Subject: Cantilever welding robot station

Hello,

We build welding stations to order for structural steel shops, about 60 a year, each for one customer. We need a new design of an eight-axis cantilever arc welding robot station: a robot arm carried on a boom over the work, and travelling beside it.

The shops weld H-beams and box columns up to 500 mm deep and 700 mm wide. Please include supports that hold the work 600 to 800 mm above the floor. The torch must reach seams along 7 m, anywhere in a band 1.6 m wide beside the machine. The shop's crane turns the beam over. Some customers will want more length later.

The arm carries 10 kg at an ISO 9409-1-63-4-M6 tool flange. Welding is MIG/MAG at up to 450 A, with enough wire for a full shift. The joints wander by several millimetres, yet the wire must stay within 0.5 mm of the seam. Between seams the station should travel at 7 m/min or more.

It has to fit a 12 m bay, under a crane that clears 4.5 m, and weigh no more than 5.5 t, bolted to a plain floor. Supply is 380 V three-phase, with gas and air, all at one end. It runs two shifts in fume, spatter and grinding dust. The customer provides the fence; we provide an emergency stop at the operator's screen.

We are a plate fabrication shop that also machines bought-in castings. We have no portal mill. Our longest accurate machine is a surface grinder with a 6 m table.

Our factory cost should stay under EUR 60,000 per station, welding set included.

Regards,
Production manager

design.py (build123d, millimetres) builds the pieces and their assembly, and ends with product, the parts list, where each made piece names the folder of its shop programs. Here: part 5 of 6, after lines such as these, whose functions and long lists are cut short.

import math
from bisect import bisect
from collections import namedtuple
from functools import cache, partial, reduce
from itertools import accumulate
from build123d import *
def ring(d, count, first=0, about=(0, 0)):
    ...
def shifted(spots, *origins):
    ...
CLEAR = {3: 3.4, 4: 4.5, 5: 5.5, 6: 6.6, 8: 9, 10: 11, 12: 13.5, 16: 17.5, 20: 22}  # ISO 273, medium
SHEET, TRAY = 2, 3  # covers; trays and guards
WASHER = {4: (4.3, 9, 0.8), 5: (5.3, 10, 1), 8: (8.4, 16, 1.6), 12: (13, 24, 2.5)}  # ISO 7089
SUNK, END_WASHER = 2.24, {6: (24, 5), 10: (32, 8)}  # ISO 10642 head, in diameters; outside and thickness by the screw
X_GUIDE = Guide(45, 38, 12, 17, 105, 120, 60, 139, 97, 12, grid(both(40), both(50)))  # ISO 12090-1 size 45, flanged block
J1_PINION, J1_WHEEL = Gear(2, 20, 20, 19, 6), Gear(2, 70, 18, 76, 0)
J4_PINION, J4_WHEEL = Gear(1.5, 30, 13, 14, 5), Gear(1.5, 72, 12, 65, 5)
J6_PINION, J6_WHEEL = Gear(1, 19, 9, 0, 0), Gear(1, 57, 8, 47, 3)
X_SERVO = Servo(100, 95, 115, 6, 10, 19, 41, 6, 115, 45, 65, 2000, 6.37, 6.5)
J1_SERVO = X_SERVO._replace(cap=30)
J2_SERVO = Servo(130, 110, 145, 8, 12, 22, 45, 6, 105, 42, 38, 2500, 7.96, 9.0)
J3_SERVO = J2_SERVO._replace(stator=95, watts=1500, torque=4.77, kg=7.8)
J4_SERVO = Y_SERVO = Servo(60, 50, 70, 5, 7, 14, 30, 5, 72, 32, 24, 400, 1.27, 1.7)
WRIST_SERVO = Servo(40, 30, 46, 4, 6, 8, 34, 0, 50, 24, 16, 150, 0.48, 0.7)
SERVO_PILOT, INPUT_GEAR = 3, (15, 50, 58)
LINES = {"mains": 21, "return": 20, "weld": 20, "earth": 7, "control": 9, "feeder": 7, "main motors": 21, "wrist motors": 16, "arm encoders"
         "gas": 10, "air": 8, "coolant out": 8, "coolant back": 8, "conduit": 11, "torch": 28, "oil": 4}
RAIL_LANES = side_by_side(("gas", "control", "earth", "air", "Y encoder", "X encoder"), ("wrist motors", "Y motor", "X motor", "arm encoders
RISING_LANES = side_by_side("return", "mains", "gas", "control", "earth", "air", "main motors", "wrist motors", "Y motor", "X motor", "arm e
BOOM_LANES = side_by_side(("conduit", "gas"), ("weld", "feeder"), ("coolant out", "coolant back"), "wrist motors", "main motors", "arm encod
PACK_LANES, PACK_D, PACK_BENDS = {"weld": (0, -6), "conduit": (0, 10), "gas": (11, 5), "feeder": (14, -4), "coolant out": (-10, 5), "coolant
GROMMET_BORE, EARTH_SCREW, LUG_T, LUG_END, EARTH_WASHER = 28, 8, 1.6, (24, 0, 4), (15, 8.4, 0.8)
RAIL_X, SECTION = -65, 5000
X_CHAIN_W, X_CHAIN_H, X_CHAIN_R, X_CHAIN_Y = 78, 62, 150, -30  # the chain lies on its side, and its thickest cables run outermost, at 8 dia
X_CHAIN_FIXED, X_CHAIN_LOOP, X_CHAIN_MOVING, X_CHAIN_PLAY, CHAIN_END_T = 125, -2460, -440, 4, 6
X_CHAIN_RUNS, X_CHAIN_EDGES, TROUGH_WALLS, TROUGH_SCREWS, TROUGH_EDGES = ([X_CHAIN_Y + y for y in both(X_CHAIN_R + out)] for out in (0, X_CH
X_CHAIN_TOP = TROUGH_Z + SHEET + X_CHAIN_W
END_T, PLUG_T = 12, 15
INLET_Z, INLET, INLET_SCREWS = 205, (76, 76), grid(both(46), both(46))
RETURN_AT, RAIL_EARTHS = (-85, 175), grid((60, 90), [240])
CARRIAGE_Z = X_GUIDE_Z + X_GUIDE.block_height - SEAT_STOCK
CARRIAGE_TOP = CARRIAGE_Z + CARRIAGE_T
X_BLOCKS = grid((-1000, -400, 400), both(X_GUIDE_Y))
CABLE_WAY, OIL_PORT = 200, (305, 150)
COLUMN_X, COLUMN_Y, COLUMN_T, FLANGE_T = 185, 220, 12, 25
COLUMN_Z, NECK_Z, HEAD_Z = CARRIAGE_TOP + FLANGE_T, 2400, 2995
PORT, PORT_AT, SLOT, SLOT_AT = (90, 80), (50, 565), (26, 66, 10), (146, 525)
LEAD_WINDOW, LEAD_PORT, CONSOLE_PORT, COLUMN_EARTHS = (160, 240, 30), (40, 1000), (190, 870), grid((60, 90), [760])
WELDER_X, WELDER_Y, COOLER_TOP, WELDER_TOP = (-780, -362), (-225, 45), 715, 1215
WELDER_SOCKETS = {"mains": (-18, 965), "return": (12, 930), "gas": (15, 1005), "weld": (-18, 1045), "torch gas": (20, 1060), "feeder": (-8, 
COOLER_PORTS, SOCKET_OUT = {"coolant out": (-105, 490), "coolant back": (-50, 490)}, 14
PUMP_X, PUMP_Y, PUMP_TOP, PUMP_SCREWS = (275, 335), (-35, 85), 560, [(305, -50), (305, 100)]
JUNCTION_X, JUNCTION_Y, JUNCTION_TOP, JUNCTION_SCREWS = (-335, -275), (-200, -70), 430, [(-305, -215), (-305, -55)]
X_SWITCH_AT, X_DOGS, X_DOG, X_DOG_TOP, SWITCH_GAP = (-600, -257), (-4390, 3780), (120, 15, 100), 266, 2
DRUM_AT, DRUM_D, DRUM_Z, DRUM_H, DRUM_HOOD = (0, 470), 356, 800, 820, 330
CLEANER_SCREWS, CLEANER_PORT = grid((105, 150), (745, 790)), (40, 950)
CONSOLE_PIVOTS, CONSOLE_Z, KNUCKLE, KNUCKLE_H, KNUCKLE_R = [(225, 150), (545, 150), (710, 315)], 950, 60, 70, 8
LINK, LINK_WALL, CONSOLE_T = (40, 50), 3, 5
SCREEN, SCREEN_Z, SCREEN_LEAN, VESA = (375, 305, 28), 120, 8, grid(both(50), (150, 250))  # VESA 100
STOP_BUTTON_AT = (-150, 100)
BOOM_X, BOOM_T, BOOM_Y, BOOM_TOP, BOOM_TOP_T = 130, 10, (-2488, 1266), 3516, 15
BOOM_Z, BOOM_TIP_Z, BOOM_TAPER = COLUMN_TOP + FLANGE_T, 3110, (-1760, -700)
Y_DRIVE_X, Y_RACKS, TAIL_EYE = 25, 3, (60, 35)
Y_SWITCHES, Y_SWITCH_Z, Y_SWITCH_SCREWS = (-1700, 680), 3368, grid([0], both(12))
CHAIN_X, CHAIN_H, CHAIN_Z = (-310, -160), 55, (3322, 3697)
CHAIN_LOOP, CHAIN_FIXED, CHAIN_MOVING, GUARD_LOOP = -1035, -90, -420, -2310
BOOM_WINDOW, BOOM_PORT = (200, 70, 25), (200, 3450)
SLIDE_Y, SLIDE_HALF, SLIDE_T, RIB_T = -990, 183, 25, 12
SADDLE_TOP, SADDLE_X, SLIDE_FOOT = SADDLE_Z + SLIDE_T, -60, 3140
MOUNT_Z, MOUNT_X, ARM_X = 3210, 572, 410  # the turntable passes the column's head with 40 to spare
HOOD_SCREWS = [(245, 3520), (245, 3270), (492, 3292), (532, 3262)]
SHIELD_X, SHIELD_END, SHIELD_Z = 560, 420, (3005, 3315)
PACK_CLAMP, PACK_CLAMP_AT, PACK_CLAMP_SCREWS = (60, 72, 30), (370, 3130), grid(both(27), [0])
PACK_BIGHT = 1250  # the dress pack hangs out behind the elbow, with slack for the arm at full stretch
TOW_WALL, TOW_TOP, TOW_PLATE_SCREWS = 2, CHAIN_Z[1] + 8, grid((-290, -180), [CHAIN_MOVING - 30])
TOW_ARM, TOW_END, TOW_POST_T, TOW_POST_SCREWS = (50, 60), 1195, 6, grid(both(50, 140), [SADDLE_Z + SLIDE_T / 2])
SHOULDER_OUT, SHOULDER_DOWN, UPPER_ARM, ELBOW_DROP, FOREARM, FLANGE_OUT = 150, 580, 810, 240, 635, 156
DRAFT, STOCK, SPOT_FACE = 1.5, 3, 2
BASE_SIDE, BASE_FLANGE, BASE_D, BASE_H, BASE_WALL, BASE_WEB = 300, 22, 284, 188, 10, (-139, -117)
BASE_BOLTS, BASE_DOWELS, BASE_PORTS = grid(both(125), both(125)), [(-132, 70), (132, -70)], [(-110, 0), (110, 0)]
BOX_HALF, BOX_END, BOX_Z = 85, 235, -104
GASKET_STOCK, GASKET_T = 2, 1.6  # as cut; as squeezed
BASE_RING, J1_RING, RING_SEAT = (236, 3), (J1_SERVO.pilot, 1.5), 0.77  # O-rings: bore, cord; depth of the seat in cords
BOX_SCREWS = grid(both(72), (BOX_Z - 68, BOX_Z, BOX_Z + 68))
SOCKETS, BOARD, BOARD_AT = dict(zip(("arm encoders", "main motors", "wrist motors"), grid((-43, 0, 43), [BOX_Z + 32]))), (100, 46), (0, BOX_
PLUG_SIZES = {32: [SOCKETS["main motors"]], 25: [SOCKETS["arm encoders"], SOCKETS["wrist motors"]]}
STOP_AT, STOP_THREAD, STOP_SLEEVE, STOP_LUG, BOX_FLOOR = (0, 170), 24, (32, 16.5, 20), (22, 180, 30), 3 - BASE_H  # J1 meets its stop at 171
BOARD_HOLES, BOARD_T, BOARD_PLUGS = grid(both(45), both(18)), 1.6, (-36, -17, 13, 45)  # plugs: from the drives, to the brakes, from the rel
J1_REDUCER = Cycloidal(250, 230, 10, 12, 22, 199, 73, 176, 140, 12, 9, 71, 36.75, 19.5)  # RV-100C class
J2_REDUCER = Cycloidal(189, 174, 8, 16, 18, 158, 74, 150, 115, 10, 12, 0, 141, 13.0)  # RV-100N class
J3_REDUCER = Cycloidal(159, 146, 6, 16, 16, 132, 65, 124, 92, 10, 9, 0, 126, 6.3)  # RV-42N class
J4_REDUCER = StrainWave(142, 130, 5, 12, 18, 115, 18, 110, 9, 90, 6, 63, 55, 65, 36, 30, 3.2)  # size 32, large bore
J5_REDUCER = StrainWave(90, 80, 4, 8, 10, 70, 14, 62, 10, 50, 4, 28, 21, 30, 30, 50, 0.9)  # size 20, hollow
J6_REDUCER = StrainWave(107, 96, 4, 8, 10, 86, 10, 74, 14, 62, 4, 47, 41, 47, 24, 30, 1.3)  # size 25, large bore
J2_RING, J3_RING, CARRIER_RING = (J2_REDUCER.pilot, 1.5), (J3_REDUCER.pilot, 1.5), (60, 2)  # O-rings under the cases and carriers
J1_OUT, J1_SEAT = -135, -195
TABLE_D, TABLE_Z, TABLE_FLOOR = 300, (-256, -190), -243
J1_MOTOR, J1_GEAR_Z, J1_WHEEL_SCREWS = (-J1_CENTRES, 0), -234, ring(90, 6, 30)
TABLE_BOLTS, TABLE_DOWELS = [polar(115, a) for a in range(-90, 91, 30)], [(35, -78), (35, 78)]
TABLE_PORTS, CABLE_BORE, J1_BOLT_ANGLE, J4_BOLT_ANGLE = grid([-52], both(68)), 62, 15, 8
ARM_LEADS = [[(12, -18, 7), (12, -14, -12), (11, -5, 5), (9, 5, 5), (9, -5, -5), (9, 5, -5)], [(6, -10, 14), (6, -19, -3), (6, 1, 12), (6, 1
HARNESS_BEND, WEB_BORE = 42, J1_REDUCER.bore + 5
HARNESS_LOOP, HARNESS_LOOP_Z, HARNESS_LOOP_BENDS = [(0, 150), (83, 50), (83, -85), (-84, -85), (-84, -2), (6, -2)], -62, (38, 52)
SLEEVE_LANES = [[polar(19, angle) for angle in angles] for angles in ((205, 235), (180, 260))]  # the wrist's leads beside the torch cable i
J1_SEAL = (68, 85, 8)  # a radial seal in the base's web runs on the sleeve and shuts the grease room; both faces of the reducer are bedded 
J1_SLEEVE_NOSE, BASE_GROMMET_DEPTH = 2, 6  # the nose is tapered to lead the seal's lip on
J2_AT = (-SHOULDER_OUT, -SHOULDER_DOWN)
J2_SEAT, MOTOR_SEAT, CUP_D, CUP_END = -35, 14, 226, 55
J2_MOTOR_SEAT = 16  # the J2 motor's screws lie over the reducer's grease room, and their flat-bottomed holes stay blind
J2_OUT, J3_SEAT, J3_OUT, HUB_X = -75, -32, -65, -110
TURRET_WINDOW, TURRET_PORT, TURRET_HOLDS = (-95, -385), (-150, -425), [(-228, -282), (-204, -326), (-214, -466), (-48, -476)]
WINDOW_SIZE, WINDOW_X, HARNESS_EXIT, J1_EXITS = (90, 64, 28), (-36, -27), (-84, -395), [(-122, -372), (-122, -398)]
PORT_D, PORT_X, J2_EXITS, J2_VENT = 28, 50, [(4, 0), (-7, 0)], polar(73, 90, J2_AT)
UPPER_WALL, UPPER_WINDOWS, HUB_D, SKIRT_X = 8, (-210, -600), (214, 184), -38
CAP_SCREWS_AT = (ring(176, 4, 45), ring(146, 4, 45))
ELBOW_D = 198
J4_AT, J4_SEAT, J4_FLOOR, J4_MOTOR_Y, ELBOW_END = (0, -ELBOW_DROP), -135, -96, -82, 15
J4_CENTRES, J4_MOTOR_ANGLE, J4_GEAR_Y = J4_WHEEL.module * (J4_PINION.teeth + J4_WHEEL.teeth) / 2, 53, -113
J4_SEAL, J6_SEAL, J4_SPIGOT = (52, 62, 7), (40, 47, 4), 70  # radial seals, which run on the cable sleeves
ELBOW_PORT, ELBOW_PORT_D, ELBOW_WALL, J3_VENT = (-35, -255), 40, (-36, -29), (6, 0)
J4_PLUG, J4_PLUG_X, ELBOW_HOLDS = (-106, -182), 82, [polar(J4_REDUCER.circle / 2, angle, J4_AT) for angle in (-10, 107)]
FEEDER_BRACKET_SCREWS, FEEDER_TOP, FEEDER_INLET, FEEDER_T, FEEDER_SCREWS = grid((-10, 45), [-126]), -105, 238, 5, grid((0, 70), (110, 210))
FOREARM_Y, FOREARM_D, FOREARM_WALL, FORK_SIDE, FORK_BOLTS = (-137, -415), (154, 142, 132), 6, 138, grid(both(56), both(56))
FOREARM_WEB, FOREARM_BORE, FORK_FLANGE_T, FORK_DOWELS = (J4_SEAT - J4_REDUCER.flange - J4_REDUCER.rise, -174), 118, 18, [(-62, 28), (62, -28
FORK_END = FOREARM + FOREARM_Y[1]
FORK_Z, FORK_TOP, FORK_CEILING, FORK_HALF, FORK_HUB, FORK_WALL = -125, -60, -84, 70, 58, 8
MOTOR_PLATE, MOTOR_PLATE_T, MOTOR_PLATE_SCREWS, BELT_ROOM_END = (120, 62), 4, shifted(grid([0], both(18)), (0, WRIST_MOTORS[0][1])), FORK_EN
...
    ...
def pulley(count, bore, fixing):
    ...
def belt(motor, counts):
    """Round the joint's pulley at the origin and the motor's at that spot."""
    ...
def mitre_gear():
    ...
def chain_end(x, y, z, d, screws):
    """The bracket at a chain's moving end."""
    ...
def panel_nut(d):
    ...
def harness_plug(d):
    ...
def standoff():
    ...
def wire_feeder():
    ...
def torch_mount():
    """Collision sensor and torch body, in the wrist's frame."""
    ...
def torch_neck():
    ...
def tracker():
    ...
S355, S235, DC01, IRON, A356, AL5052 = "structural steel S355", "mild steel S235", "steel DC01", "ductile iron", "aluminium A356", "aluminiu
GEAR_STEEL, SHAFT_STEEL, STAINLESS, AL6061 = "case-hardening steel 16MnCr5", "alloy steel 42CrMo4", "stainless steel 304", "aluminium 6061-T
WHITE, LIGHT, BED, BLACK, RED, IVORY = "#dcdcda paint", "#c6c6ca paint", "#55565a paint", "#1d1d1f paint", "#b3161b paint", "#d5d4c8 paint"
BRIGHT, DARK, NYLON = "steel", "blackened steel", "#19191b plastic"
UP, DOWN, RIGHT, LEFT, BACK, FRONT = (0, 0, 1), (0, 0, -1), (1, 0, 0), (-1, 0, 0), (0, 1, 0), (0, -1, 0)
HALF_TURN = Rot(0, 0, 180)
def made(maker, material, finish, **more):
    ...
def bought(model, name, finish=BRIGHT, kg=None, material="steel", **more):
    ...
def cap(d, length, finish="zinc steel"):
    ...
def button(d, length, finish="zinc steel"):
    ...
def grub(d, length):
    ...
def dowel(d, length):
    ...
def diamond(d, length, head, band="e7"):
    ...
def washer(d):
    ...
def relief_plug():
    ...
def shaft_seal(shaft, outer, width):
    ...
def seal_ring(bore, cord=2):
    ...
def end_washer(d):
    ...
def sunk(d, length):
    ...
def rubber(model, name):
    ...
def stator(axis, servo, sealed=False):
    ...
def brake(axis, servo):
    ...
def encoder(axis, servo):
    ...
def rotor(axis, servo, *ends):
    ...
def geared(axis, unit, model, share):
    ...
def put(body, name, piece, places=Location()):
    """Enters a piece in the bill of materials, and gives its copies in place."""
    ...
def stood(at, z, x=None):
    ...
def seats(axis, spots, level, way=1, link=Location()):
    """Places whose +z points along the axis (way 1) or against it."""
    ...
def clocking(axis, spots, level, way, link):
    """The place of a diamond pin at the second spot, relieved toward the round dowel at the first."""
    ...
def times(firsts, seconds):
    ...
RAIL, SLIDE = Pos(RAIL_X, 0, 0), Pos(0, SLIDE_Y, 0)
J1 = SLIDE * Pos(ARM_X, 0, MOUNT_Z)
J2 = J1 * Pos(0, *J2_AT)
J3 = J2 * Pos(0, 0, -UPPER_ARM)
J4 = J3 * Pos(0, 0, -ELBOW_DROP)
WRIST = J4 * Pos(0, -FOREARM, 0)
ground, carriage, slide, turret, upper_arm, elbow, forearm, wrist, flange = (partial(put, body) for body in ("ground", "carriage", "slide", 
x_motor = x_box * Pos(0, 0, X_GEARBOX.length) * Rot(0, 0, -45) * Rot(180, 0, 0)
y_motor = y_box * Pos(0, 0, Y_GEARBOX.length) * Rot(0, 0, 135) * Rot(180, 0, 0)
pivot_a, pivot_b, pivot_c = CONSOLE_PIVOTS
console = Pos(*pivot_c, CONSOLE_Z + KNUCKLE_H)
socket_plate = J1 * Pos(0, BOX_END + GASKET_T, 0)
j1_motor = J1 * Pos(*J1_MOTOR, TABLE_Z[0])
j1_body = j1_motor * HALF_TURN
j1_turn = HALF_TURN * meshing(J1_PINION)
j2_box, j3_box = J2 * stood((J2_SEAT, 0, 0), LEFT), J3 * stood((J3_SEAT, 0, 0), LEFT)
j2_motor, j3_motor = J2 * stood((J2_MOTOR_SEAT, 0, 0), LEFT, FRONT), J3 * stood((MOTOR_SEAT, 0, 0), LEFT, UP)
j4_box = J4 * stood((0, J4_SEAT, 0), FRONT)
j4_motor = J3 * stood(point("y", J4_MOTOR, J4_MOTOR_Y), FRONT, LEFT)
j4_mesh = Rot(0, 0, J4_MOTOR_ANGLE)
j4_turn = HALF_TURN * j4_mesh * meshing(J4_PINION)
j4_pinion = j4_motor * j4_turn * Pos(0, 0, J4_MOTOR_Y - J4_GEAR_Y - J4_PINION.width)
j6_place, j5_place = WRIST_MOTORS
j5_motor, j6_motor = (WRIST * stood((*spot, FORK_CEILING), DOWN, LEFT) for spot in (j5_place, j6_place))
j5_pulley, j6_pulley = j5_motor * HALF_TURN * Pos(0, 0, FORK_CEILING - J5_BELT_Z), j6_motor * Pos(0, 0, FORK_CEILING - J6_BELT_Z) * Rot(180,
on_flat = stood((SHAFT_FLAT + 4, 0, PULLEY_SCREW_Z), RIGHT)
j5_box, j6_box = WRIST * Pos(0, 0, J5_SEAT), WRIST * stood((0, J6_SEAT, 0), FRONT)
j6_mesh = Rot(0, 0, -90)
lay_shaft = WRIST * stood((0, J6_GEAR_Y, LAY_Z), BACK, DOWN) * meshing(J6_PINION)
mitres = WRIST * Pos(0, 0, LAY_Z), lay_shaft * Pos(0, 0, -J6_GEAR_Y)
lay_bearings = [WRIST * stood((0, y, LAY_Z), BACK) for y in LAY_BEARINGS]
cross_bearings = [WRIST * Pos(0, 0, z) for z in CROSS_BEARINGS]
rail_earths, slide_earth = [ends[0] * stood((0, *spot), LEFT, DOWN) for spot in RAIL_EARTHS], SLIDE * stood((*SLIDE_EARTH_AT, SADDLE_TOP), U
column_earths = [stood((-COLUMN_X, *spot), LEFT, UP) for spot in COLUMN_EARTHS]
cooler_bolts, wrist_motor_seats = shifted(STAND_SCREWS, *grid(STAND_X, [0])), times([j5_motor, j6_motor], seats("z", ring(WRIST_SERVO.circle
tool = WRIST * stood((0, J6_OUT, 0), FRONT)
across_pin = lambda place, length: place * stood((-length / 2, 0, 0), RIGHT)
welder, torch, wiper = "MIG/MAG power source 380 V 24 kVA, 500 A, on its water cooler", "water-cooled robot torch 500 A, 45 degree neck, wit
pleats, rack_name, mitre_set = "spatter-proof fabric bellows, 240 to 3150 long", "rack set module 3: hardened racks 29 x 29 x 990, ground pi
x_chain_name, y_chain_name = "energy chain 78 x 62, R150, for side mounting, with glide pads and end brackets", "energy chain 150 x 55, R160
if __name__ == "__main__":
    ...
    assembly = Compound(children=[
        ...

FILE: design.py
        *slide("Tow post screw", cap(8, 16, DARK), seats("x", TOW_POST_SCREWS, SADDLE_X - TOW_POST_T, -1, SLIDE)),  # Tow post screw
        *slide("Y chain end", bought(chain_end(CHAIN_X, (CHAIN_MOVING - 60, CHAIN_MOVING), (CHAIN_Z[1], TOW_TOP), 6, TOW_PLATE_SCREWS), y_chain_name, DARK)),  # Y chain end
        *slide("Tow plate screw", button(6, 12, DARK), seats("z", TOW_PLATE_SCREWS, TOW_TOP + TOW_POST_T)),  # Tow plate screw
        *slide("Hood", made(make_hood, DC01, "#d2d2d4 paint"), SLIDE),  # Hood
        *slide("Hood front", made(make_hood_front, DC01, "#d2d2d4 paint"), SLIDE * Pos(0, -SLIDE_HALF - SHEET, 0)),  # Hood front
        *slide("Hood back", made(make_hood_back, DC01, "#d2d2d4 paint"), SLIDE * Pos(0, SLIDE_HALF, 0)),  # Hood back
        *slide("Plug shield", made(make_plug_shield, DC01, LIGHT), SLIDE),  # Plug shield
        *slide("Pack clamp", bought(pack_clamp(), "split clamp for a dress pack of 38, with trumpet mouths", NYLON, material="PA6"), SLIDE * Pos(SHIELD_X - TRAY, *PACK_CLAMP_AT)),  # Pack clamp
        *slide("Pack clamp screw", button(6, 16), seats("x", shifted(PACK_CLAMP_SCREWS, PACK_CLAMP_AT), SHIELD_X, 1, SLIDE)),  # Pack clamp screw
        *slide("Hood screw", button(6, 12), seats("y", HOOD_SCREWS, -SLIDE_HALF - SHEET, -1, SLIDE) + seats("y", HOOD_SCREWS[:2], SLIDE_HALF + SHEET, 1, SLIDE) + seats("y", HOOD_SCREWS[2:], SLIDE_HALF + SHEET + TRAY, 1, SLIDE)),  # Hood screw
        *slide("Base", made(make_base, IRON, BLACK), J1),  # Base
        *slide("Base O-ring", seal_ring(*BASE_RING), J1 * Pos(0, 0, -ring_depth(BASE_RING) / 2)),  # Base O-ring
        *slide("Base dowel", dowel(10, 28), seats("z", BASE_DOWELS[:1], -12, 1, J1)),  # Base dowel
        *slide("Base diamond pin", diamond(10, 28, 16, "d7"), clocking("z", BASE_DOWELS, -12, 1, J1)),  # Base diamond pin
        *slide("Base bolt", cap(16, 45, DARK), seats("z", BASE_BOLTS, -BASE_FLANGE, -1, J1)),  # Base bolt
        *slide("J1 stop", bought(tube(*STOP_SLEEVE), "stop sleeve 32 x 20, steel with a polyurethane tyre", BLACK), seats("z", [STOP_AT], BOX_FLOOR, -1, J1)),  # J1 stop
        *slide("J1 stop screw", cap(16, 40, DARK), seats("z", [STOP_AT], BOX_FLOOR - STOP_SLEEVE[2], -1, J1)),  # J1 stop screw
        *slide("Base grommet", rubber(grommet(WEB_BORE, BASE_GROMMET_DEPTH, [(CABLE_BORE, 0, 0)]), "open grommet 76, bore 62"), J1 * Pos(0, 0, BASE_WEB[1])),  # Base grommet
        *slide("J1 seal", shaft_seal(*J1_SEAL), J1 * Pos(0, 0, J1_OUT)),  # J1 seal
        *slide("Web plug", rubber(grommet(CLEAR[8], 12), "blanking plug 9"), seats("z", BASE_PORTS, BASE_WEB[1], 1, J1)),  # Web plug
        *slide("Socket gasket", made(make_socket_gasket, "rubber NBR", "black rubber"), J1 * Pos(0, BOX_END, 0)),  # Socket gasket
        *slide("Socket plate", made(make_socket_plate, S235, BLACK), socket_plate),  # Socket plate
        *slide("Socket plate screw", button(5, 12, DARK), seats("y", BOX_SCREWS, TRAY, 1, socket_plate)),  # Socket plate screw
        *slide("Harness plug", bought(harness_plug(32), "keyed circular connector M32, socket and plug, 630 V 25 A", NYLON, 0.2, "aluminium"), seats("y", PLUG_SIZES[32], TRAY, 1, socket_plate)),  # Harness plug
        *slide("Plug nut", bought(panel_nut(32), "lock nut M32x1.5", "brass", material="brass"), seats("y", PLUG_SIZES[32], 0, 1, socket_plate)),  # Plug nut
        *slide("Small harness plug", bought(harness_plug(25), "keyed and coded circular connector M25, socket and plug, 630 V 7 A", NYLON, 0.12, "aluminium"), seats("y", PLUG_SIZES[25], TRAY, 1, socket_plate)),  # Small harness plug
        *slide("Small plug nut", bought(panel_nut(25), "lock nut M25x1.5", "brass", material="brass"), seats("y", PLUG_SIZES[25], 0, 1, socket_plate)),  # Small plug nut
        *slide("Board standoff", bought(standoff(), "hexagon standoff M3 x 10, male and female", "brass", material="brass"), seats("y", shifted(BOARD_HOLES, BOARD_AT), 0, -1, socket_plate)),  # Board standoff
        *slide("Brake board", made(make_brake_board, "FR4", "green"), seats("y", [BOARD_AT], -10, -1, socket_plate)),  # Brake board
        *slide("Board screw", button(3, 6), seats("y", shifted(BOARD_HOLES, BOARD_AT), -10 - BOARD_T, -1, socket_plate)),  # Board screw
        *slide("J1 carrier", geared("J1", J1_REDUCER, cycloidal_carrier(J1_REDUCER, J1_OUT - J1_SEAT), 0.55), J1 * Pos(0, 0, J1_SEAT)),  # J1 carrier
        *slide("J1 carrier screw", cap(12, 30), seats("z", ring(J1_REDUCER.out_circle, J1_REDUCER.out_count), BASE_WEB[1] - SPOT_FACE, 1, J1)),  # J1 carrier screw
        *turret("J1 case", geared("J1", J1_REDUCER, cycloidal_case(J1_REDUCER, J1_OUT - J1_SEAT, J1_BOLT_ANGLE), 0.4), J1 * Pos(0, 0, J1_SEAT)),  # J1 case
        *turret("J1 case screw", cap(10, 35), seats("z", bolt_circle(J1_REDUCER, first=J1_BOLT_ANGLE), J1_SEAT + J1_REDUCER.flange, 1, J1)),  # J1 case screw
        *put("J1 wheel", "J1 input", geared("J1", J1_REDUCER, j1_input(), 0.05), J1),  # J1 input
        *put("J1 wheel", "J1 wheel", made(make_j1_wheel, GEAR_STEEL, BRIGHT), J1 * Pos(0, 0, J1_GEAR_Z)),  # J1 wheel
        *put("J1 wheel", "J1 wheel screw", cap(5, 25), seats("z", J1_WHEEL_SCREWS, J1_GEAR_Z, -1, J1)),  # J1 wheel screw
        *turret("Turntable", made(make_turntable, IRON, IVORY), J1),  # Turntable
        *turret("J1 sleeve", made(make_j1_sleeve, STAINLESS, "stainless steel"), J1),  # J1 sleeve
        *turret("Grease plug", grub(8, 8), seats("z", TABLE_PORTS, TABLE_FLOOR - 8, -1, J1)),  # Grease plug
        *turret("J1 stator", stator("J1", J1_SERVO), j1_body),  # J1 stator
        *turret("J1 brake", brake("J1", J1_SERVO), j1_body),  # J1 brake
        *turret("J1 encoder", encoder("J1", J1_SERVO), j1_body),  # J1 encoder
        *turret("J1 O-ring", seal_ring(*J1_RING), j1_motor * Pos(0, 0, ring_depth(J1_RING) / 2)),  # J1 O-ring
        *put("J1 rotor", "J1 rotor", rotor("J1", J1_SERVO, J1_SERVO.reach + 1 - J1_PINION.width, 6), j1_motor * j1_turn),  # J1 rotor
        *put("J1 rotor", "J1 pinion", made(make_j1_pinion, GEAR_STEEL, BRIGHT), j1_motor * j1_turn * Pos(0, 0, J1_SERVO.reach + 1 - J1_PINION.width)),  # J1 pinion
        *put("J1 rotor", "J1 pinion washer", end_washer(6), j1_motor * Pos(0, 0, J1_SERVO.reach + 1)),  # J1 pinion washer
        *put("J1 rotor", "J1 pinion screw", sunk(6, 16), j1_motor * Pos(0, 0, J1_SERVO.reach + 1 + END_WASHER[6][1])),  # J1 pinion screw
        *turret("J1 motor screw", cap(6, 18, DARK), seats("z", ring(J1_SERVO.circle, 4, 45), -J1_SERVO.foot, -1, j1_motor)),  # J1 motor screw
        *turret("Turret", made(make_turret, IRON, IVORY), J1),  # Turret
        *turret("Turret dowel", dowel(8, 18), seats("z", TABLE_DOWELS[:1], TABLE_Z[0] - 10, 1, J1)),  # Turret dowel
        *turret("Turret diamond pin", diamond(8, 18, 8), clocking("z", TABLE_DOWELS, TABLE_Z[0] - 10, 1, J1)),  # Turret diamond pin
        *turret("Turret screw", cap(10, 30), seats("z", TABLE_BOLTS, TABLE_FLOOR, 1, J1)),  # Turret screw
        *turret("Window insert", rubber(window_insert(), "split sealing insert 90 x 64, three lines"), J1),  # Window insert
        *turret("Turret grommet", rubber(grommet(PORT_D, 10, [(leads[1][0], *spot) for leads, spot in zip(ARM_LEADS, J2_EXITS)]), "split sealing insert 28, two lines"), seats("x", [TURRET_PORT], PORT_X, 1, J1)),  # Turret grommet
        *turret("J2 relief plug", relief_plug(), seats("x", [J2_VENT], J2_MOTOR_SEAT, 1, J1)),  # J2 relief plug
        *turret("J2 case O-ring", seal_ring(*J2_RING), j2_box * Pos(0, 0, -ring_depth(J2_RING) / 2)),  # J2 case O-ring
        *turret("J2 case", geared("J2", J2_REDUCER, cycloidal_case(J2_REDUCER, J2_SEAT - J2_OUT), 0.4), j2_box),  # J2 case
        *turret("J2 case screw", cap(8, 30), seats("z", bolt_circle(J2_REDUCER), J2_REDUCER.flange, 1, j2_box)),  # J2 case screw
        *turret("J2 stator", stator("J2", J2_SERVO, True), j2_motor),  # J2 stator
        *turret("J2 brake", brake("J2", J2_SERVO), j2_motor),  # J2 brake
        *turret("J2 encoder", encoder("J2", J2_SERVO), j2_motor),  # J2 encoder
        *turret("J2 O-ring", seal_ring(J2_SERVO.pilot + 2), j2_motor * Pos(0, 0, -0.78)),  # J2 O-ring
        *turret("J2 motor screw", cap(8, 22, DARK), seats("z", ring(J2_SERVO.circle, 4, 45), -J2_SERVO.foot, -1, j2_motor)),  # J2 motor screw
        *put("J2 rotor", "J2 rotor", rotor("J2", J2_SERVO, INPUT_GEAR[0], 6), j2_motor),  # J2 rotor
        *put("J2 rotor", "J2 input", geared("J2", J2_REDUCER, input_gear(J2_SERVO, J2_MOTOR_SEAT - MOTOR_SEAT), 0.02), j2_motor),  # J2 input
        *put("J2 rotor", "J2 input screw", cap(6, 16), j2_motor * Pos(0, 0, INPUT_GEAR[1])),  # J2 input screw
        *upper_arm("J2 carrier", geared("J2", J2_REDUCER, cycloidal_carrier(J2_REDUCER, J2_SEAT - J2_OUT), 0.57), j2_box),  # J2 carrier
        *upper_arm("Upper arm", made(make_upper_arm, IRON, IVORY), J2),  # Upper arm
        *upper_arm("Carrier O-ring", seal_ring(*CARRIER_RING), [link * stood((out - ring_depth(CARRIER_RING) / 2, 0, 0), RIGHT) for link, out in ((J2, J2_OUT), (J3, J3_OUT))]),  # Carrier O-ring
        *upper_arm("J2 carrier screw", cap(10, 40), seats("x", ring(J2_REDUCER.out_circle, J2_REDUCER.out_count), HUB_X + 12, -1, J2)),  # J2 carrier screw
        *upper_arm("J3 carrier screw", cap(10, 50), seats("x", ring(J3_REDUCER.out_circle, J3_REDUCER.out_count), HUB_X + 12, -1, J3)),  # J3 carrier screw
        *upper_arm("Hub plug", grub(8, 8), [link * stood((HUB_X + 8, 0, 0), LEFT) for link in (J2, J3)]),  # Hub plug
        *upper_arm("Shoulder cap", made(make_shoulder_cap, AL5052, IVORY), J2 * Pos(HUB_X, 0, 0)),  # Shoulder cap
        *upper_arm("Elbow cap", made(make_elbow_cap, AL5052, IVORY), J3 * Pos(HUB_X, 0, 0)),  # Elbow cap
        *upper_arm("Hub cap screw", button(4, 8), seats("x", CAP_SCREWS_AT[0], HUB_X - SHEET, -1, J2) + seats("x", CAP_SCREWS_AT[1], HUB_X - SHEET, -1, J3)),  # Hub cap screw
        *upper_arm("J3 carrier", geared("J3", J3_REDUCER, cycloidal_carrier(J3_REDUCER, J3_SEAT - J3_OUT), 0.55), j3_box),  # J3 carrier
        *elbow("J3 case", geared("J3", J3_REDUCER, cycloidal_case(J3_REDUCER, J3_SEAT - J3_OUT), 0.4), j3_box),  # J3 case
        *elbow("J3 case screw", cap(6, 30), seats("z", bolt_circle(J3_REDUCER), J3_REDUCER.flange, 1, j3_box)),  # J3 case screw
        *elbow("Elbow", made(make_elbow, A356, IVORY), J3),  # Elbow
        *elbow("J3 case O-ring", seal_ring(*J3_RING), j3_box * Pos(0, 0, -ring_depth(J3_RING) / 2)),  # J3 case O-ring
        *elbow("J3 relief plug", relief_plug(), seats("z", [J3_VENT], ELBOW_D / 2 - 1, 1, J3)),  # J3 relief plug
        *elbow("J4 grease plug", grub(8, 8), seats("x", [J4_PLUG], J4_PLUG_X, 1, J3)),  # J4 grease plug
        *elbow("Elbow grommet", rubber(grommet(ELBOW_PORT_D, 9, [(ELBOW_PORT_D - 5, 0, 0)]), "open grommet 40"), seats("x", [ELBOW_PORT], ELBOW_WALL[0], -1, J3)),  # Elbow grommet

        *elbow("J3 stator", stator("J3", J3_SERVO, True), j3_motor),  # J3 stator
        *elbow("J3 brake", brake("J3", J3_SERVO), j3_motor),  # J3 brake
        *elbow("J3 encoder", encoder("J3", J3_SERVO), j3_motor),  # J3 encoder
        *elbow("J3 O-ring", seal_ring(J3_SERVO.pilot + 2), j3_motor * Pos(0, 0, -0.78)),  # J3 O-ring
        *elbow("J3 motor screw", cap(8, 22, DARK), seats("z", ring(J3_SERVO.circle, 4, 45), -J3_SERVO.foot, -1, j3_motor)),  # J3 motor screw
        *put("J3 rotor", "J3 rotor", rotor("J3", J3_SERVO, INPUT_GEAR[0], 6), j3_motor),  # J3 rotor
        *put("J3 rotor", "J3 input", geared("J3", J3_REDUCER, input_gear(J3_SERVO), 0.04), j3_motor),  # J3 input
        *put("J3 rotor", "J3 input screw", cap(6, 16), j3_motor * Pos(0, 0, INPUT_GEAR[1])),  # J3 input screw
        *elbow("J4 stator", stator("J4", J4_SERVO, True), j4_motor),  # J4 stator
        *elbow("J4 brake", brake("J4", J4_SERVO), j4_motor),  # J4 brake
        *elbow("J4 encoder", encoder("J4", J4_SERVO), j4_motor),  # J4 encoder
        *elbow("J4 O-ring", seal_ring(J4_SERVO.pilot + 2), j4_motor * Pos(0, 0, -0.78)),  # J4 O-ring
        *elbow("J4 motor screw", cap(5, 14, DARK), seats("z", ring(J4_SERVO.circle, 4, 45), -J4_SERVO.foot, -1, j4_motor)),  # J4 motor screw
        *put("J4 rotor", "J4 rotor", rotor("J4", J4_SERVO, J4_SERVO.reach + 1 - J4_PINION.width, 6), j4_motor * j4_turn),  # J4 rotor
        *put("J4 rotor", "J4 pinion", made(make_j4_pinion, GEAR_STEEL, BRIGHT), j4_pinion),  # J4 pinion
        *put("J4 rotor", "J4 pinion washer", end_washer(6), j4_pinion * Pos(0, 0, J4_PINION.width)),  # J4 pinion washer
        *put("J4 rotor", "J4 pinion screw", sunk(6, 16), j4_pinion * Pos(0, 0, J4_PINION.width + END_WASHER[6][1])),  # J4 pinion screw
        *elbow("J4 case", geared("J4", J4_REDUCER, wave_case(J4_REDUCER, bolt_circle(J4_REDUCER, first=J4_BOLT_ANGLE)), 0.45), j4_box),  # J4 case
        *elbow("J4 case screw", cap(5, 25), seats("z", bolt_circle(J4_REDUCER, first=J4_BOLT_ANGLE), J4_REDUCER.flange, 1, j4_box)),  # J4 case screw
        *elbow("J4 seal", shaft_seal(*J4_SEAL), J4 * stood((0, J4_FLOOR + J4_SEAL[2], 0), FRONT)),  # J4 seal
        *put("J4 wheel", "J4 wave generator", geared("J4", J4_REDUCER, wave_generator(J4_REDUCER, J4_WHEEL.key, J4_WHEEL.width), 0.15), j4_box * j4_mesh),  # J4 wave generator
        *put("J4 wheel", "J4 wheel", made(make_j4_wheel, GEAR_STEEL, BRIGHT), j4_box * j4_mesh * Pos(0, 0, J4_SEAT - J4_GEAR_Y - J4_WHEEL.width)),  # J4 wheel
        *elbow("Feeder bracket", made(make_feeder_bracket, S235, WHITE), J3),  # Feeder bracket
        *elbow("Feeder bracket screw", cap(8, 18), seats("y", FEEDER_BRACKET_SCREWS, ELBOW_END + FEEDER_T, 1, J3)),  # Feeder bracket screw
        *elbow("Wire feeder", bought(wire_feeder(), "four-roll robot wire feeder 42 V 100 W with gas valve and coolant couplings", NYLON, 5, "plastic"), J3),  # Wire feeder
        *elbow("Feeder screw", cap(6, 14), seats("z", FEEDER_SCREWS, FEEDER_TOP + FEEDER_T, 1, J3)),  # Feeder screw
        *forearm("J4 output", geared("J4", J4_REDUCER, wave_output(J4_REDUCER, ring(J4_REDUCER.out_circle, 8), J4_SPIGOT), 0.4), j4_box),  # J4 output
        *forearm("J4 sleeve", made(make_j4_sleeve, STAINLESS, "stainless steel"), j4_box),  # J4 sleeve
        *forearm("Forearm", made(make_forearm, A356, IVORY), J4),  # Forearm
        *forearm("Forearm screw", cap(6, 20), seats("y", ring(J4_REDUCER.out_circle, 8), FOREARM_WEB[1], -1, J4)),  # Forearm screw
        *forearm("Fork", made(make_fork, A356, IVORY), WRIST),  # Fork
        *forearm("Fork dowel", dowel(6, 16), seats("y", FORK_DOWELS[:1], FORK_END - 8, 1, WRIST)),  # Fork dowel
        *forearm("Fork diamond pin", diamond(6, 16, 8), clocking("y", FORK_DOWELS, FORK_END + 8, -1, WRIST)),  # Fork diamond pin
        *forearm("Fork screw", cap(8, 30), seats("y", FORK_BOLTS, FORK_END + FORK_FLANGE_T, 1, WRIST)),  # Fork screw
        *forearm("Motor plate", made(make_motor_plate, S235, "zinc steel"), WRIST * Pos(0, 0, FORK_CEILING)),  # Motor plate
        *forearm("Motor plate washer", washer(5), seats("z", MOTOR_PLATE_SCREWS, FORK_CEILING - MOTOR_PLATE_T, -1, WRIST)),  # Motor plate washer
        *forearm("Motor plate screw", button(5, 12), seats("z", MOTOR_PLATE_SCREWS, FORK_CEILING - MOTOR_PLATE_T - WASHER[5][2], -1, WRIST)),  # Motor plate screw
        *forearm("J5 stator", stator("J5", WRIST_SERVO), j5_motor),  # J5 stator
        *forearm("J5 brake", brake("J5", WRIST_SERVO), j5_motor),  # J5 brake
        *forearm("J5 encoder", encoder("J5", WRIST_SERVO), j5_motor),  # J5 encoder
        *put("J5 rotor", "J5 rotor", rotor("J5", WRIST_SERVO), j5_motor * HALF_TURN),  # J5 rotor
        *forearm("J6 stator", stator("J6", WRIST_SERVO), j6_motor),  # J6 stator
        *forearm("J6 brake", brake("J6", WRIST_SERVO), j6_motor),  # J6 brake
        *forearm("J6 encoder", encoder("J6", WRIST_SERVO), j6_motor),  # J6 encoder
        *put("J6 rotor", "J6 rotor", rotor("J6", WRIST_SERVO), j6_motor),  # J6 rotor
        *forearm("Wrist power plug", bought(wrist_plug(0), "keyed push-pull servo plug, six poles, 630 V 7 A", NYLON, material="plastic"), [j5_motor, j6_motor]),  # Wrist power plug
        *forearm("Wrist signal plug", bought(wrist_plug(1), "keyed push-pull signal plug, six poles, 5 V", NYLON, material="plastic"), [j5_motor, j6_motor]),  # Wrist signal plug
        *forearm("Wrist motor washer", washer(4), wrist_motor_seats),  # Wrist motor washer
        *forearm("Wrist motor screw", button(4, 10), times(wrist_motor_seats, [Pos(0, 0, WASHER[4][2])])),  # Wrist motor screw
        *put("J5 rotor", "J5 motor pulley", bought(pulley(J5_PULLEYS[0], WRIST_SERVO.shaft, "set screw"), "timing pulley HTD 3M, 28 teeth, with hub, bore 8", "aluminium", material="aluminium"), j5_pulley),  # J5 motor pulley
        *put("J5 rotor", "J5 pulley screw", grub(3, 4), j5_pulley * on_flat),  # J5 pulley screw
        *put("J6 rotor", "J6 motor pulley", bought(pulley(J6_PULLEYS[0], WRIST_SERVO.shaft, "set screw"), "timing pulley HTD 3M, 34 teeth, with hub, bore 8", "aluminium", material="aluminium"), j6_pulley),  # J6 motor pulley
        *put("J6 rotor", "J6 pulley screw", grub(3, 4), j6_pulley * on_flat),  # J6 pulley screw
        *put("J5 input", "J5 pulley", bought(pulley(J5_PULLEYS[1], J5_REDUCER.shaft, "key"), "timing pulley HTD 3M, 48 teeth, keyed bore 30", "aluminium", material="aluminium"), WRIST * Pos(0, 0, J5_BELT_Z)),  # J5 pulley
        *put("cross shaft", "J6 pulley", bought(pulley(J6_PULLEYS[1], 8, "pin"), "timing pulley HTD 3M, 20 teeth, pinned bore 8", "aluminium", material="aluminium"), WRIST * Pos(0, 0, J6_BELT_Z)),  # J6 pulley
        *forearm("J5 belt", bought(belt(j5_place, J5_PULLEYS), "timing belt HTD 459-3M-9", "black rubber", material="rubber"), WRIST * Pos(0, 0, J5_BELT_Z)),  # J5 belt
        *forearm("J6 belt", bought(belt(j6_place, J6_PULLEYS), "timing belt HTD 426-3M-9", "black rubber", material="rubber"), WRIST * Pos(0, 0, J6_BELT_Z)),  # J6 belt
        *forearm("Belt cover", made(make_belt_cover, AL5052, IVORY), WRIST * Pos(0, 0, FORK_Z)),  # Belt cover
        *forearm("Belt cover screw", button(3, 8), seats("z", FORK_COVER_SCREWS, FORK_Z - SHEET, -1, WRIST)),  # Belt cover screw
        *forearm("J5 case", geared("J5", J5_REDUCER, wave_case(J5_REDUCER, bolt_circle(J5_REDUCER)), 0.45), j5_box),  # J5 case
        *forearm("J5 case screw", cap(4, 18), seats("z", bolt_circle(J5_REDUCER), J5_REDUCER.flange, 1, j5_box)),  # J5 case screw
        *put("J5 input", "J5 wave generator", geared("J5", J5_REDUCER, wave_generator(J5_REDUCER, 4, 10), 0.15), j5_box),  # J5 wave generator
        *wrist("J5 output", geared("J5", J5_REDUCER, wave_output(J5_REDUCER, WRIST_SCREWS), 0.4), j5_box),  # J5 output
        *wrist("Wrist head", made(make_wrist_head, A356, IVORY), WRIST),  # Wrist head
        *wrist("Wrist head screw", cap(4, 35), seats("z", WRIST_SCREWS, WRIST_SCREW_Z, 1, WRIST)),  # Wrist head screw
        *wrist("Bearing sleeve", made(make_bearing_sleeve, SHAFT_STEEL, BRIGHT), WRIST),  # Bearing sleeve
        *wrist("Cross bearing", (tube(16, 10.66, 5), {"bought": "BEARING 688"}), cross_bearings),  # Cross bearing
        *put("cross shaft", "Cross bearing inner", (tube(10.6, 8, 5), {"bought": "BEARING 688"}), cross_bearings),  # Cross bearing inner
        *put("cross shaft", "Cross shaft", made(make_cross_shaft, SHAFT_STEEL, BRIGHT), WRIST),  # Cross shaft
        *put("cross shaft", "Cross mitre", bought(mitre_gear(), mitre_set), mitres[0]),  # Cross mitre
        *put("cross shaft", "Cross mitre pin", dowel(2, 10), across_pin(mitres[0] * Pos(0, 0, -MITRE_PIN), 10)),  # Cross mitre pin
        *put("cross shaft", "Pulley pin", dowel(PULLEY_PIN, 16), across_pin(WRIST * Pos(0, 0, J6_BELT_Z), 16)),  # Pulley pin
        *put("lay shaft", "Lay shaft", made(make_lay_shaft, SHAFT_STEEL, BRIGHT), lay_shaft),  # Lay shaft
        *put("lay shaft", "Mitre collar", made(make_mitre_collar, SHAFT_STEEL, BRIGHT), lay_bearings[1] * Pos(0, 0, 6)),  # Mitre collar
        *put("lay shaft", "Lay mitre", bought(mitre_gear(), mitre_set), mitres[1]),  # Lay mitre
        *put("lay shaft", "Lay mitre pin", dowel(2, 10), across_pin(mitres[1] * Pos(0, 0, -MITRE_PIN), 10)),  # Lay mitre pin
        *put("lay shaft", "Lay bearing inner", (tube(13.8, 10, 6), {"bought": "BEARING 6900"}), lay_bearings),  # Lay bearing inner
        *wrist("Lay bearing", (tube(22, 13.86, 6), {"bought": "BEARING 6900"}), lay_bearings),  # Lay bearing
        *wrist("Bearing spacer", made(make_bearing_spacer, AL6061, "aluminium"), lay_bearings[0] * Pos(0, 0, 6)),  # Bearing spacer
        *wrist("Spacer screw", grub(4, 10), seats("z", [LAY_LOCK], WRIST_Z + 0.5, -1, WRIST)),  # Spacer screw
        *wrist("J6 seal", shaft_seal(*J6_SEAL), seats("y", [(0, 0)], J6_FLOOR + J6_SEAL[2], -1, WRIST)),  # J6 seal
        *wrist("J6 grease plug", grub(8, 8), seats("z", [J6_PLUG], WRIST_BOSS[2] - 1, 1, WRIST)),  # J6 grease plug
        *wrist("Mitre grease plug", grub(6, 6), seats("x", [MITRE_PLUG], MITRE_PLUG_X, 1, WRIST)),  # Mitre grease plug
        *wrist("J6 case", geared("J6", J6_REDUCER, wave_case(J6_REDUCER, J6_SCREWS), 0.45), j6_box),  # J6 case
        *wrist("J6 case screw", cap(4, 16), seats("z", J6_SCREWS, J6_REDUCER.flange, 1, j6_box)),  # J6 case screw
        *put("J6 wheel", "J6 wave generator", geared("J6", J6_REDUCER, wave_generator(J6_REDUCER, J6_WHEEL.key, J6_WHEEL.width), 0.15), j6_box * j6_mesh),  # J6 wave generator
        *put("J6 wheel", "J6 wheel", made(make_j6_wheel, GEAR_STEEL, BRIGHT), j6_box * j6_mesh * Pos(0, 0, J6_SEAT - J6_GEAR_Y - J6_WHEEL.width)),  # J6 wheel
        *wrist("Nose cover", made(make_nose_cover, AL5052, IVORY), WRIST * Pos(0, NOSE_Y, 0)),  # Nose cover
        *wrist("Nose screw", button(3, 8), seats("y", NOSE_SCREWS, NOSE_Y - SHEET, -1, WRIST)),  # Nose screw
        *flange("J6 output", geared("J6", J6_REDUCER, wave_output(J6_REDUCER, TOOL_SCREWS), 0.4), j6_box),  # J6 output
        *flange("Tool flange", made(make_tool_flange, SHAFT_STEEL, DARK), tool),  # Tool flange
        *flange("J6 sleeve", made(make_j6_sleeve, STAINLESS, "stainless steel"), j6_box),  # J6 sleeve
        *flange("Tool flange screw", cap(4, 12), seats("z", TOOL_SCREWS, TOOL_T - 5, 1, tool)),  # Tool flange screw
        *flange("Tool dowel", dowel(6, 20), tool * Pos(*TOOL_PIN, TOOL_T - 8)),  # Tool dowel
        *flange("Tracker bracket", made(make_tracker_bracket, AL5052, "aluminium"), WRIST),  # Tracker bracket
        *flange("Torch mount", bought(torch_mount(), torch, NYLON, 1.4, "aluminium"), WRIST),  # Torch mount
        *flange("Torch neck", bought(torch_neck(), torch, "#8c8c90 steel", 0.7, "brass"), WRIST),  # Torch neck
        *flange("Torch screw", cap(6, 25, DARK), seats("y", TORCH_SCREWS, -FLANGE_OUT - TRACKER_T - 10, -1, WRIST)),  # Torch screw
        *flange("Seam tracker", bought(tracker(), "laser seam tracker 24 V 8 W with spatter shield", NYLON, 0.7, "aluminium"), WRIST * TRACKER),  # Seam tracker
        *flange("Tracker screw", cap(5, 14), seats("y", TRACKER_SCREWS, TRACKER_T, 1, WRIST * TRACKER)),  # Tracker screw
    ])

    # ---- Cable ways. A corner is (body, point, bend radius); lanes keep the cables side by side
    def on(body, *points, link=Location(), radius=None):
        return [(body, (link * Pos(*p)).position, radius) for p in points]

    def cable(d, *ways, finish="black rubber"):
        """Straight runs, with bends of a little over three diameters."""
        corners = [corner for way in ways for corner in way]
        runs = [b[1] - a[1] for a, b in zip(corners, corners[1:])]
        through = [(*corners[0][:2], runs[0])]
        for (body, spot, radius), before, after in zip(corners[1:], runs, runs[1:]):
            half, come, go = math.radians(before.get_angle(after)) / 2, before.normalized(), after.normalized()
            leg = max(d / 4, min((radius or 3.6 * d) * math.tan(half), (spot - through[-1][1]).length, after.length - 1))
            crown = [(body, spot + (go - come) * (leg / (2 + 2 * math.cos(half))), come + go)] if half > 0.4 else []
            through += [(body, spot - come * leg, come), *crown, (body, spot + go * leg, go)]
        through.append((*corners[-1][:2], runs[-1]))
        through = through[:1] + [b for a, b in zip(through, through[1:]) if (b[1] - a[1]).length > 0.5]
        return {"d": d, "finish": finish, "through": [[body, [round(v, 1) for v in spot], [round(v, 3) for v in run.normalized()]] for body, spot, run in through]}

    def bundled(lane, *ways):
        """One line of a bundle: it starts so far off the bundle's middle, and keeps its place round each corner."""
        corners, line = sum(ways, []), []
        runs = [(b[1] - a[1]).normalized() for a, b in zip(corners, corners[1:])]
        for (body, spot, radius), come, go in zip(corners, runs[:1] + runs, runs + runs[-1:]):
            offset, inward = lane - come * (lane.dot(go) / (1 + come.dot(go))), go - come * come.dot(go)
            line.append((body, spot + offset, radius - lane.dot(inward.normalized()) if radius and inward.length > 0.01 else radius))
            lane = offset - go * offset.dot(go)
        return line

    def rail_way(name, *source):
        """From the inlet, or another source, along the trough's front wall, through the X chain, and to the slot under the column."""
        (u, v), middle = RAIL_LANES[name], X_CHAIN_TOP - X_CHAIN_W / 2
        front, back, bend, z = X_CHAIN_RUNS[0] - u, X_CHAIN_RUNS[1] + u, X_CHAIN_R + u, middle + v
        return (on("ground", *(source or [(rail_end - x, -u, INLET_Z + v) for x in (30, 120)]), (rail_end - 500, front, z)) + on("ground", (X_CHAIN_LOOP - bend, front, z), (X_CHAIN_LOOP - bend, back, z), radius=bend)
                + on("carriage", (X_CHAIN_MOVING + 40, back, z), (*RISING_LANES[name], z)))

    def rise(way, z):
        return way + on("carriage", (way[-1][1].X, way[-1][1].Y, z))

    def y_chain_way(name):
        """Round the Y chain's loop, and out of its moving end."""
        u, v = BOOM_LANES[name]
        lane, low, high = sum(CHAIN_X) / 2 + u, CHAIN_Z[0] + CHAIN_H / 2 + v, CHAIN_Z[1] - CHAIN_H / 2 - v
        bend = (high - low) / 2
        return on("carriage", (lane, CHAIN_LOOP - bend, low), (lane, CHAIN_LOOP - bend, high), radius=bend) + on("slide", (lane, CHAIN_MOVING + 25, high), radius=bend)

    def boom_way(way, name):
        """On up the column, through the boom's side and the Y chain."""
        (u, v), chain = BOOM_LANES[name], y_chain_way(name)
        (lane, _, low), port = chain[0][1], (BOOM_PORT[0] - u, BOOM_PORT[1] + v)
        return rise(way, BOOM_Z + 50) + on("carriage", (way[-1][1].X, *port), (lane, *port), (lane, CHAIN_FIXED + 70, low)) + chain

    def slide_way(way, name):
        """Up to the slide, where it turns in under the tow arm."""
        way = boom_way(way, name)
        return way + on("slide", (way[-1][1].X, CHAIN_MOVING + 200 - BOOM_LANES[name][0], over_bellows))

    def shoulder_way(socket, u, v):
        """From a plug, round the base, and through the hollow of J1 into the turret."""
        (x, z), start, down = SOCKETS[socket], (0, BOX_END, HARNESS_LOOP_Z), HARNESS_LOOP[-1]
        loop = bundled(Vector(-u, 0, v), on("slide", start, (*HARNESS_LOOP[0], HARNESS_LOOP_Z), link=J1), on("slide", *((*spot, HARNESS_LOOP_Z) for spot in HARNESS_LOOP[1:-1]), link=J1, radius=HARNESS_LOOP_BENDS[0]),
                       on("slide", (*down, HARNESS_LOOP_Z), link=J1, radius=HARNESS_LOOP_BENDS[1]), on("turret", (*down, TABLE_Z[0] - 30), link=J1))
        return on("slide", *((x - u / 3, BOX_END - y, z + v / 3) for y in (14.5, 35)), link=J1) + loop[1:]

    def arm_way(u, v):
        """Out of the turret, past J2, down inside the upper arm, and outside it across the axis of J3 to the elbow's port."""
        top, bottom = UPPER_WINDOWS
        return on("turret", (24 - v, HARNESS_EXIT[0] + u, HARNESS_EXIT[1] + v), link=J1) + bundled(
            Vector(0, u, v), on("turret", (0, *HARNESS_EXIT), (-140, *HARNESS_EXIT), link=J1, radius=HARNESS_BEND),
            on("upper arm", (-148, 0, top + 40), (-96, 0, top - 50), (-96, 0, bottom + 50), (-156, 0, bottom - 45), link=J2, radius=HARNESS_BEND),
            on("elbow", (-156, *ELBOW_PORT), (-56, *ELBOW_PORT), link=J3, radius=HARNESS_BEND))[1:]

    def plugged(body, motor, servo, encoder_lead, lead_in=45):
        """The last run into a motor's socket."""
        _, y, z = socket_at(servo, encoder_lead)
        return on(body, (0, y + lead_in, z), (0, y, z), link=motor)

    def from_box(k, z):
        """From the junction box in through the column's lead port."""
        x, y = sum(JUNCTION_X) / 2, JUNCTION_Y[0] + 15 + 14 * k
        return on("carriage", (x, y, JUNCTION_TOP), (x, y, JUNCTION_TOP + 90), (x + 45, 40 + 9 * k, z), (-100, 40 + 9 * k, z))

    def arm_leads(e):
        """The leads of the six motors, or with e = 1 of their encoders, from the plugs on the base."""
        lanes, sockets = [lead[1:] for lead in ARM_LEADS[e]], ["arm encoders"] * 6 if e else ["main motors"] * 3 + ["wrist motors"] * 3
        j1, j2, j3, j4 = (plugged(body, motor, servo, e, run) for body, motor, servo, run in
                          (("turret", j1_body, J1_SERVO, 57 + 15 * e), ("turret", j2_motor, J2_SERVO, TURRET_PORT[1] - J2_AT[1] - socket_at(J2_SERVO, e)[1]), ("elbow", j3_motor, J3_SERVO, 45), ("elbow", j4_motor, J4_SERVO, 43 + 9 * e)))

        def wrist_lead(k, motor):
            (u, v), (x, y, z) = SLEEVE_LANES[e][k], socket_at(WRIST_SERVO, e)
            x, y, z = x + 4 - 8 * k - (2 - 4 * k) * e, y + WRIST_PLUGS[e][2], z - 2
            return on("elbow", (u, ELBOW_PORT[0] + lanes[4 + k][0], v), link=J4, radius=3.1 * ARM_LEADS[e][4 + k][0]) + on("forearm", (u, FOREARM_WEB[1] - 30, v), (x * 6, FOREARM_Y[1] + 120, -26), link=J4) + on("forearm", (x, y + 40, z), (x, y, z), link=motor)

        under_torch = lambda k: on("elbow", (-8, ELBOW_PORT[0] + lanes[k][0], ELBOW_PORT[1] - max(6, lanes[k][1])), link=J3)
        ends = [on("turret", (50 + 10 * e, -25, -335), (28, *J1_EXITS[e]), (-46, *J1_EXITS[e]), link=J1) + j1,
                on("turret", (-16, -135 - 12 * e, -330), *((x, TURRET_PORT[0] + J2_EXITS[e][0], TURRET_PORT[1]) for x in (-14, PORT_X + 6)), link=J1) + j2,
                arm_way(*lanes[2]) + under_torch(2) + on("elbow", *((x + 9 * e, y, z) for x, y, z in ((45, -38, -266), (62, 56, -250), (108, 52, -180), (108, 52, -90), (100, 130, -72))), link=J3) + j3,
                arm_way(*lanes[3]) + under_torch(3) + j4, arm_way(*lanes[4]) + wrist_lead(0, j5_motor), arm_way(*lanes[5]) + wrist_lead(1, j6_motor)]
        return [cable(d, shoulder_way(socket, u, v), end) for (d, u, v), socket, end in zip(ARM_LEADS[e], sockets, ends)]

    def into_column(name, y, z, *source):
        """In through the column's lead port, and upward."""
        u, v = BOOM_LANES[name]
        return on("carriage", *source, (u, y, z), (u, v - 45, z + 160))

    def to_feeder(name, way):
        """In the pack: from the Y chain over the boom, down through the clamp, and in a free bight to the feeder."""
        (u, v), (bend, sweep), clamp = PACK_LANES[name], PACK_BENDS, (SHIELD_X - TRAY - PACK_CLAMP[0] / 2, PACK_CLAMP_AT[0])
        pack = bundled(Vector(u, 0, v), on("slide", (-275, 600, over_bellows), (-275, 1060, over_bellows - 20), (*clamp, over_bellows + 10), link=SLIDE, radius=bend), on("slide", (*clamp, 2850), link=SLIDE, radius=sweep),
                       on("elbow", (0, PACK_BIGHT, 0), (0, FEEDER_INLET, 0), link=J4, radius=sweep))
        return cable(LINES[name], way, pack[1:], finish="#8a8b8e plastic")

    def wire_conduit():
        """PTFE-lined, from the drum up behind the column into the Y chain; no bend is under R160."""
        chain, top = y_chain_way("conduit"), DRUM_Z + DRUM_H + DRUM_HOOD
        lane, _, low = chain[0][1]
        return to_feeder("conduit", on("carriage", (*DRUM_AT, top), (*DRUM_AT, top + 130), (lane, 760, low), radius=PACK_BENDS[1]) + chain)

    def to_welder(name, *source, **finish):
        return cable(LINES[name], rise(rail_way(name, *source), WELDER_SOCKETS[name][1]), on("carriage", (-COLUMN_X, *WELDER_SOCKETS[name]), (welder_back, *WELDER_SOCKETS[name])), **finish)

    def from_welder(name, socket):
        return to_feeder(name, boom_way(into_column(name, *WELDER_SOCKETS[socket], (welder_back, *WELDER_SOCKETS[socket])), name))

    def coolant_hose(name, y):
        return to_feeder(name, boom_way(into_column(name, y, 1075, (welder_back, *COOLER_PORTS[name]), (welder_back + 32, *COOLER_PORTS[name]), (-COLUMN_X - 90, y, 1075)), name))

    def from_earth_lug(k, z):
        """From a lug on the column, round the edge of the lead port."""
        x, y, top = (column_earths[k] * Pos(LUG_END)).position
        return [(x, y, top), (x, y, top + 25), (x - 30, y, top + 70), (x - 30, y, z), (-100, y, z)]

    def axis_leads(e):
        """The leads of the two linear axes' motors, or with e = 1 of their encoders."""
        x_lead, y_lead, slot_z, y_lane = ("X motor", "X encoder")[e], ("Y motor", "Y encoder")[e], SLOT_AT[1] - 14 + 16 * e, Y_DRIVE_X + 12 * e
        into_y = plugged("slide", y_motor, Y_SERVO, e, 45 + 23 * e)
        return [cable(LINES[x_lead], rise(rail_way(x_lead), COLUMN_Z + 40), on("carriage", (RISING_LANES[x_lead][0] + 20, SLOT_AT[0], slot_z), (COLUMN_X + 70, SLOT_AT[0], slot_z)), plugged("carriage", x_motor, X_SERVO, e, 60)),
                cable(LINES[y_lead], slide_way(rail_way(y_lead), y_lead), on("slide", (y_lane, CHAIN_MOVING, over_bellows), (y_lane, into_y[0][1].Y, over_bellows)), into_y)]

    def trunk(name):
        x, z = ARM_X + SOCKETS[name][0], MOUNT_Z + SOCKETS[name][1]
        return cable(LINES[name], slide_way(rail_way(name), name), on("slide", (x, BOX_END + 125, over_bellows), (x, BOX_END + 125, z), (x, BOX_END + GASKET_T + TRAY + 44, z), link=SLIDE))

    def oil_line(k):
        """From the pump down through the carriage plate, and along under it to a runner block's end cap."""
        (x, y), (block_x, block_y), top, under = ring(9, len(X_BLOCKS), 0, OIL_PORT)[k], X_BLOCKS[k], CARRIAGE_TOP + 60 + 8 * k, CARRIAGE_Z - 4
        way, lane = math.copysign(1, -block_x), math.copysign(240 - 2.5 * k, block_y)
        return cable(LINES["oil"], on("carriage", (x, PUMP_Y[1], top), (x, y, top), (x, y, under), (x, lane, under), (block_x + way * 140, lane, under), (block_x + way * 140, block_y, under - 5),
                                      (block_x + way * X_GUIDE.block_length / 2, block_y, under - 5)), finish="#e4e0d0 plastic")

    def limit_lead(k, y):
        inside = (40 + 10 * k, 45)
        return cable(5, from_box(k, 1010), on("carriage", (*inside, 1200), (*inside, Y_SWITCH_Z), (inside[0], y, Y_SWITCH_Z), (BOOM_X, y, Y_SWITCH_Z)))

    def console_lead(k, *end):
        y, z = CONSOLE_PORT[0], CONSOLE_PORT[1] + 7 * k - 17
        return cable(6, from_box(k, 940), on("carriage", (0, 100, 940), (60, 100, z), (110, y, z), (COLUMN_X + 80, y, z), (pivot_b[0] - 60, y + 10, z + 45), (pivot_c[0] - 110, pivot_c[1] - 30, CONSOLE_Z + 20)), on("carriage", *end, link=console))

    def board_lead(plug, socket, aside, loop):
        """From the back of a plug to the brake board."""
        (x, z), face, to = SOCKETS[socket], BOX_END + GASKET_T - 20, (BOARD_PLUGS[plug], BOARD_AT[1])
        return cable(4, on("slide", (x + aside, BOX_END - 14.5, z - 8), (x + aside, face - loop, z - 8), point("y", to, face - loop), point("y", to, face), link=J1))

    welder_back, rail_end, earth_wire, blue = WELDER_X[1] + SOCKET_OUT, RAIL_X + SECTION + END_T, "#7f9c2c plastic", "#2f5fa8 plastic"

    inlet_lug, rail_lug, slide_lug = ((lug * Pos(LUG_END)).position for lug in (*rail_earths, slide_earth))
    over_bellows = SADDLE_TOP + 22
    cables = [
        to_welder("mains"), to_welder("return", (rail_end - 34, *RETURN_AT), (rail_end - 120, *RETURN_AT)), to_welder("gas", finish=blue),
        cable(LINES["control"], rise(rail_way("control"), 985), from_box(0, 985)[::-1]),
        cable(LINES["air"], rise(rail_way("air"), CLEANER_PORT[1]), on("carriage", *((CLEANER_PORT[0] - 5, y, CLEANER_PORT[1]) for y in (-120, -245))), finish=blue),
        cable(LINES["earth"], on("ground", (rail_end - 30, 31, 185), (rail_end - 80, 31, 185), (rail_end - 80, inlet_lug.Y, 130), (inlet_lug.X, inlet_lug.Y, 130), inlet_lug), finish=earth_wire),
        cable(LINES["earth"], rise(rail_way("earth", rail_lug, rail_lug - Vector(0, 0, 60)), 925), on("carriage", *from_earth_lug(0, 925)[::-1]), finish=earth_wire),
        cable(LINES["earth"], slide_way(into_column("earth", COLUMN_EARTHS[1][0], 950, *from_earth_lug(1, 950)), "earth"),
              on("slide", (slide_lug.X, CHAIN_MOVING, over_bellows), slide_lug + Vector(0, 120, 18), slide_lug + Vector(0, 50, 0), slide_lug), finish=earth_wire),
        *map(trunk, SOCKETS), *axis_leads(0), *axis_leads(1), *arm_leads(0), *arm_leads(1),
        from_welder("weld", "weld"), from_welder("gas", "torch gas"), from_welder("feeder", "feeder"), coolant_hose("coolant out", 50), coolant_hose("coolant back", 62), wire_conduit(),
        *map(oil_line, range(len(X_BLOCKS))),
        cable(LINES["torch"], on("elbow", (0, 60, 0), (0, J4_SEAT, 0), link=J4), on("forearm", (0, 90, 0), link=WRIST), on("wrist", (0, -86, 0), link=WRIST), on("flange", (0, TOOL_PILOT[1] - 1 - FLANGE_OUT, 0), link=WRIST)),
        cable(4, on("flange", (0, -250, -24), (0, -250, -48), (0, TRACKER_AT[0] - 50, -48), (0, TRACKER_AT[0] - 52, TRACKER_AT[1] - 22), link=WRIST)),  # seam tracker
        limit_lead(1, Y_SWITCHES[0]), limit_lead(2, Y_SWITCHES[1]),
        console_lead(3, (-100, 0, -25), (-100, -10, 50), (-100, -38, SCREEN_Z + 1)), console_lead(2, (*STOP_BUTTON_AT, -50), (*STOP_BUTTON_AT, CONSOLE_T - 22)),
        cable(6, from_box(4, 965), on("carriage", (CLEANER_PORT[0] + 5, 60, 965), *((CLEANER_PORT[0] + 5, y, CLEANER_PORT[1]) for y in (-120, -245)))),  # torch cleaner
        cable(5, from_box(5, 925), on("carriage", (70, 85, 925), (70, SLOT_AT[0] - 20, SLOT_AT[1] + 60), (110, SLOT_AT[0], SLOT_AT[1] + 14), (sum(PUMP_X) / 2, SLOT_AT[0], SLOT_AT[1] + 14), (sum(PUMP_X) / 2, PUMP_Y[1], SLOT_AT[1] + 14))),  # oil pump
        cable(6, from_box(6, 1000)[:2], on("carriage", (-305, -101, 860), (WELDER_X[1], -101, 860))),  # power source's interface
        cable(4, on("carriage", (*X_SWITCH_AT, CARRIAGE_TOP + 20), (*X_SWITCH_AT, 380), (X_SWITCH_AT[0] + 60, -275, 380), (-305, -275, 380), (-305, JUNCTION_Y[0], 380))),  # X limit switch
        board_lead(0, "main motors", -6, 24), board_lead(1, "main motors", 0, 18), board_lead(2, "wrist motors", 0, 18), board_lead(3, "arm encoders", 0, 30),
    ]
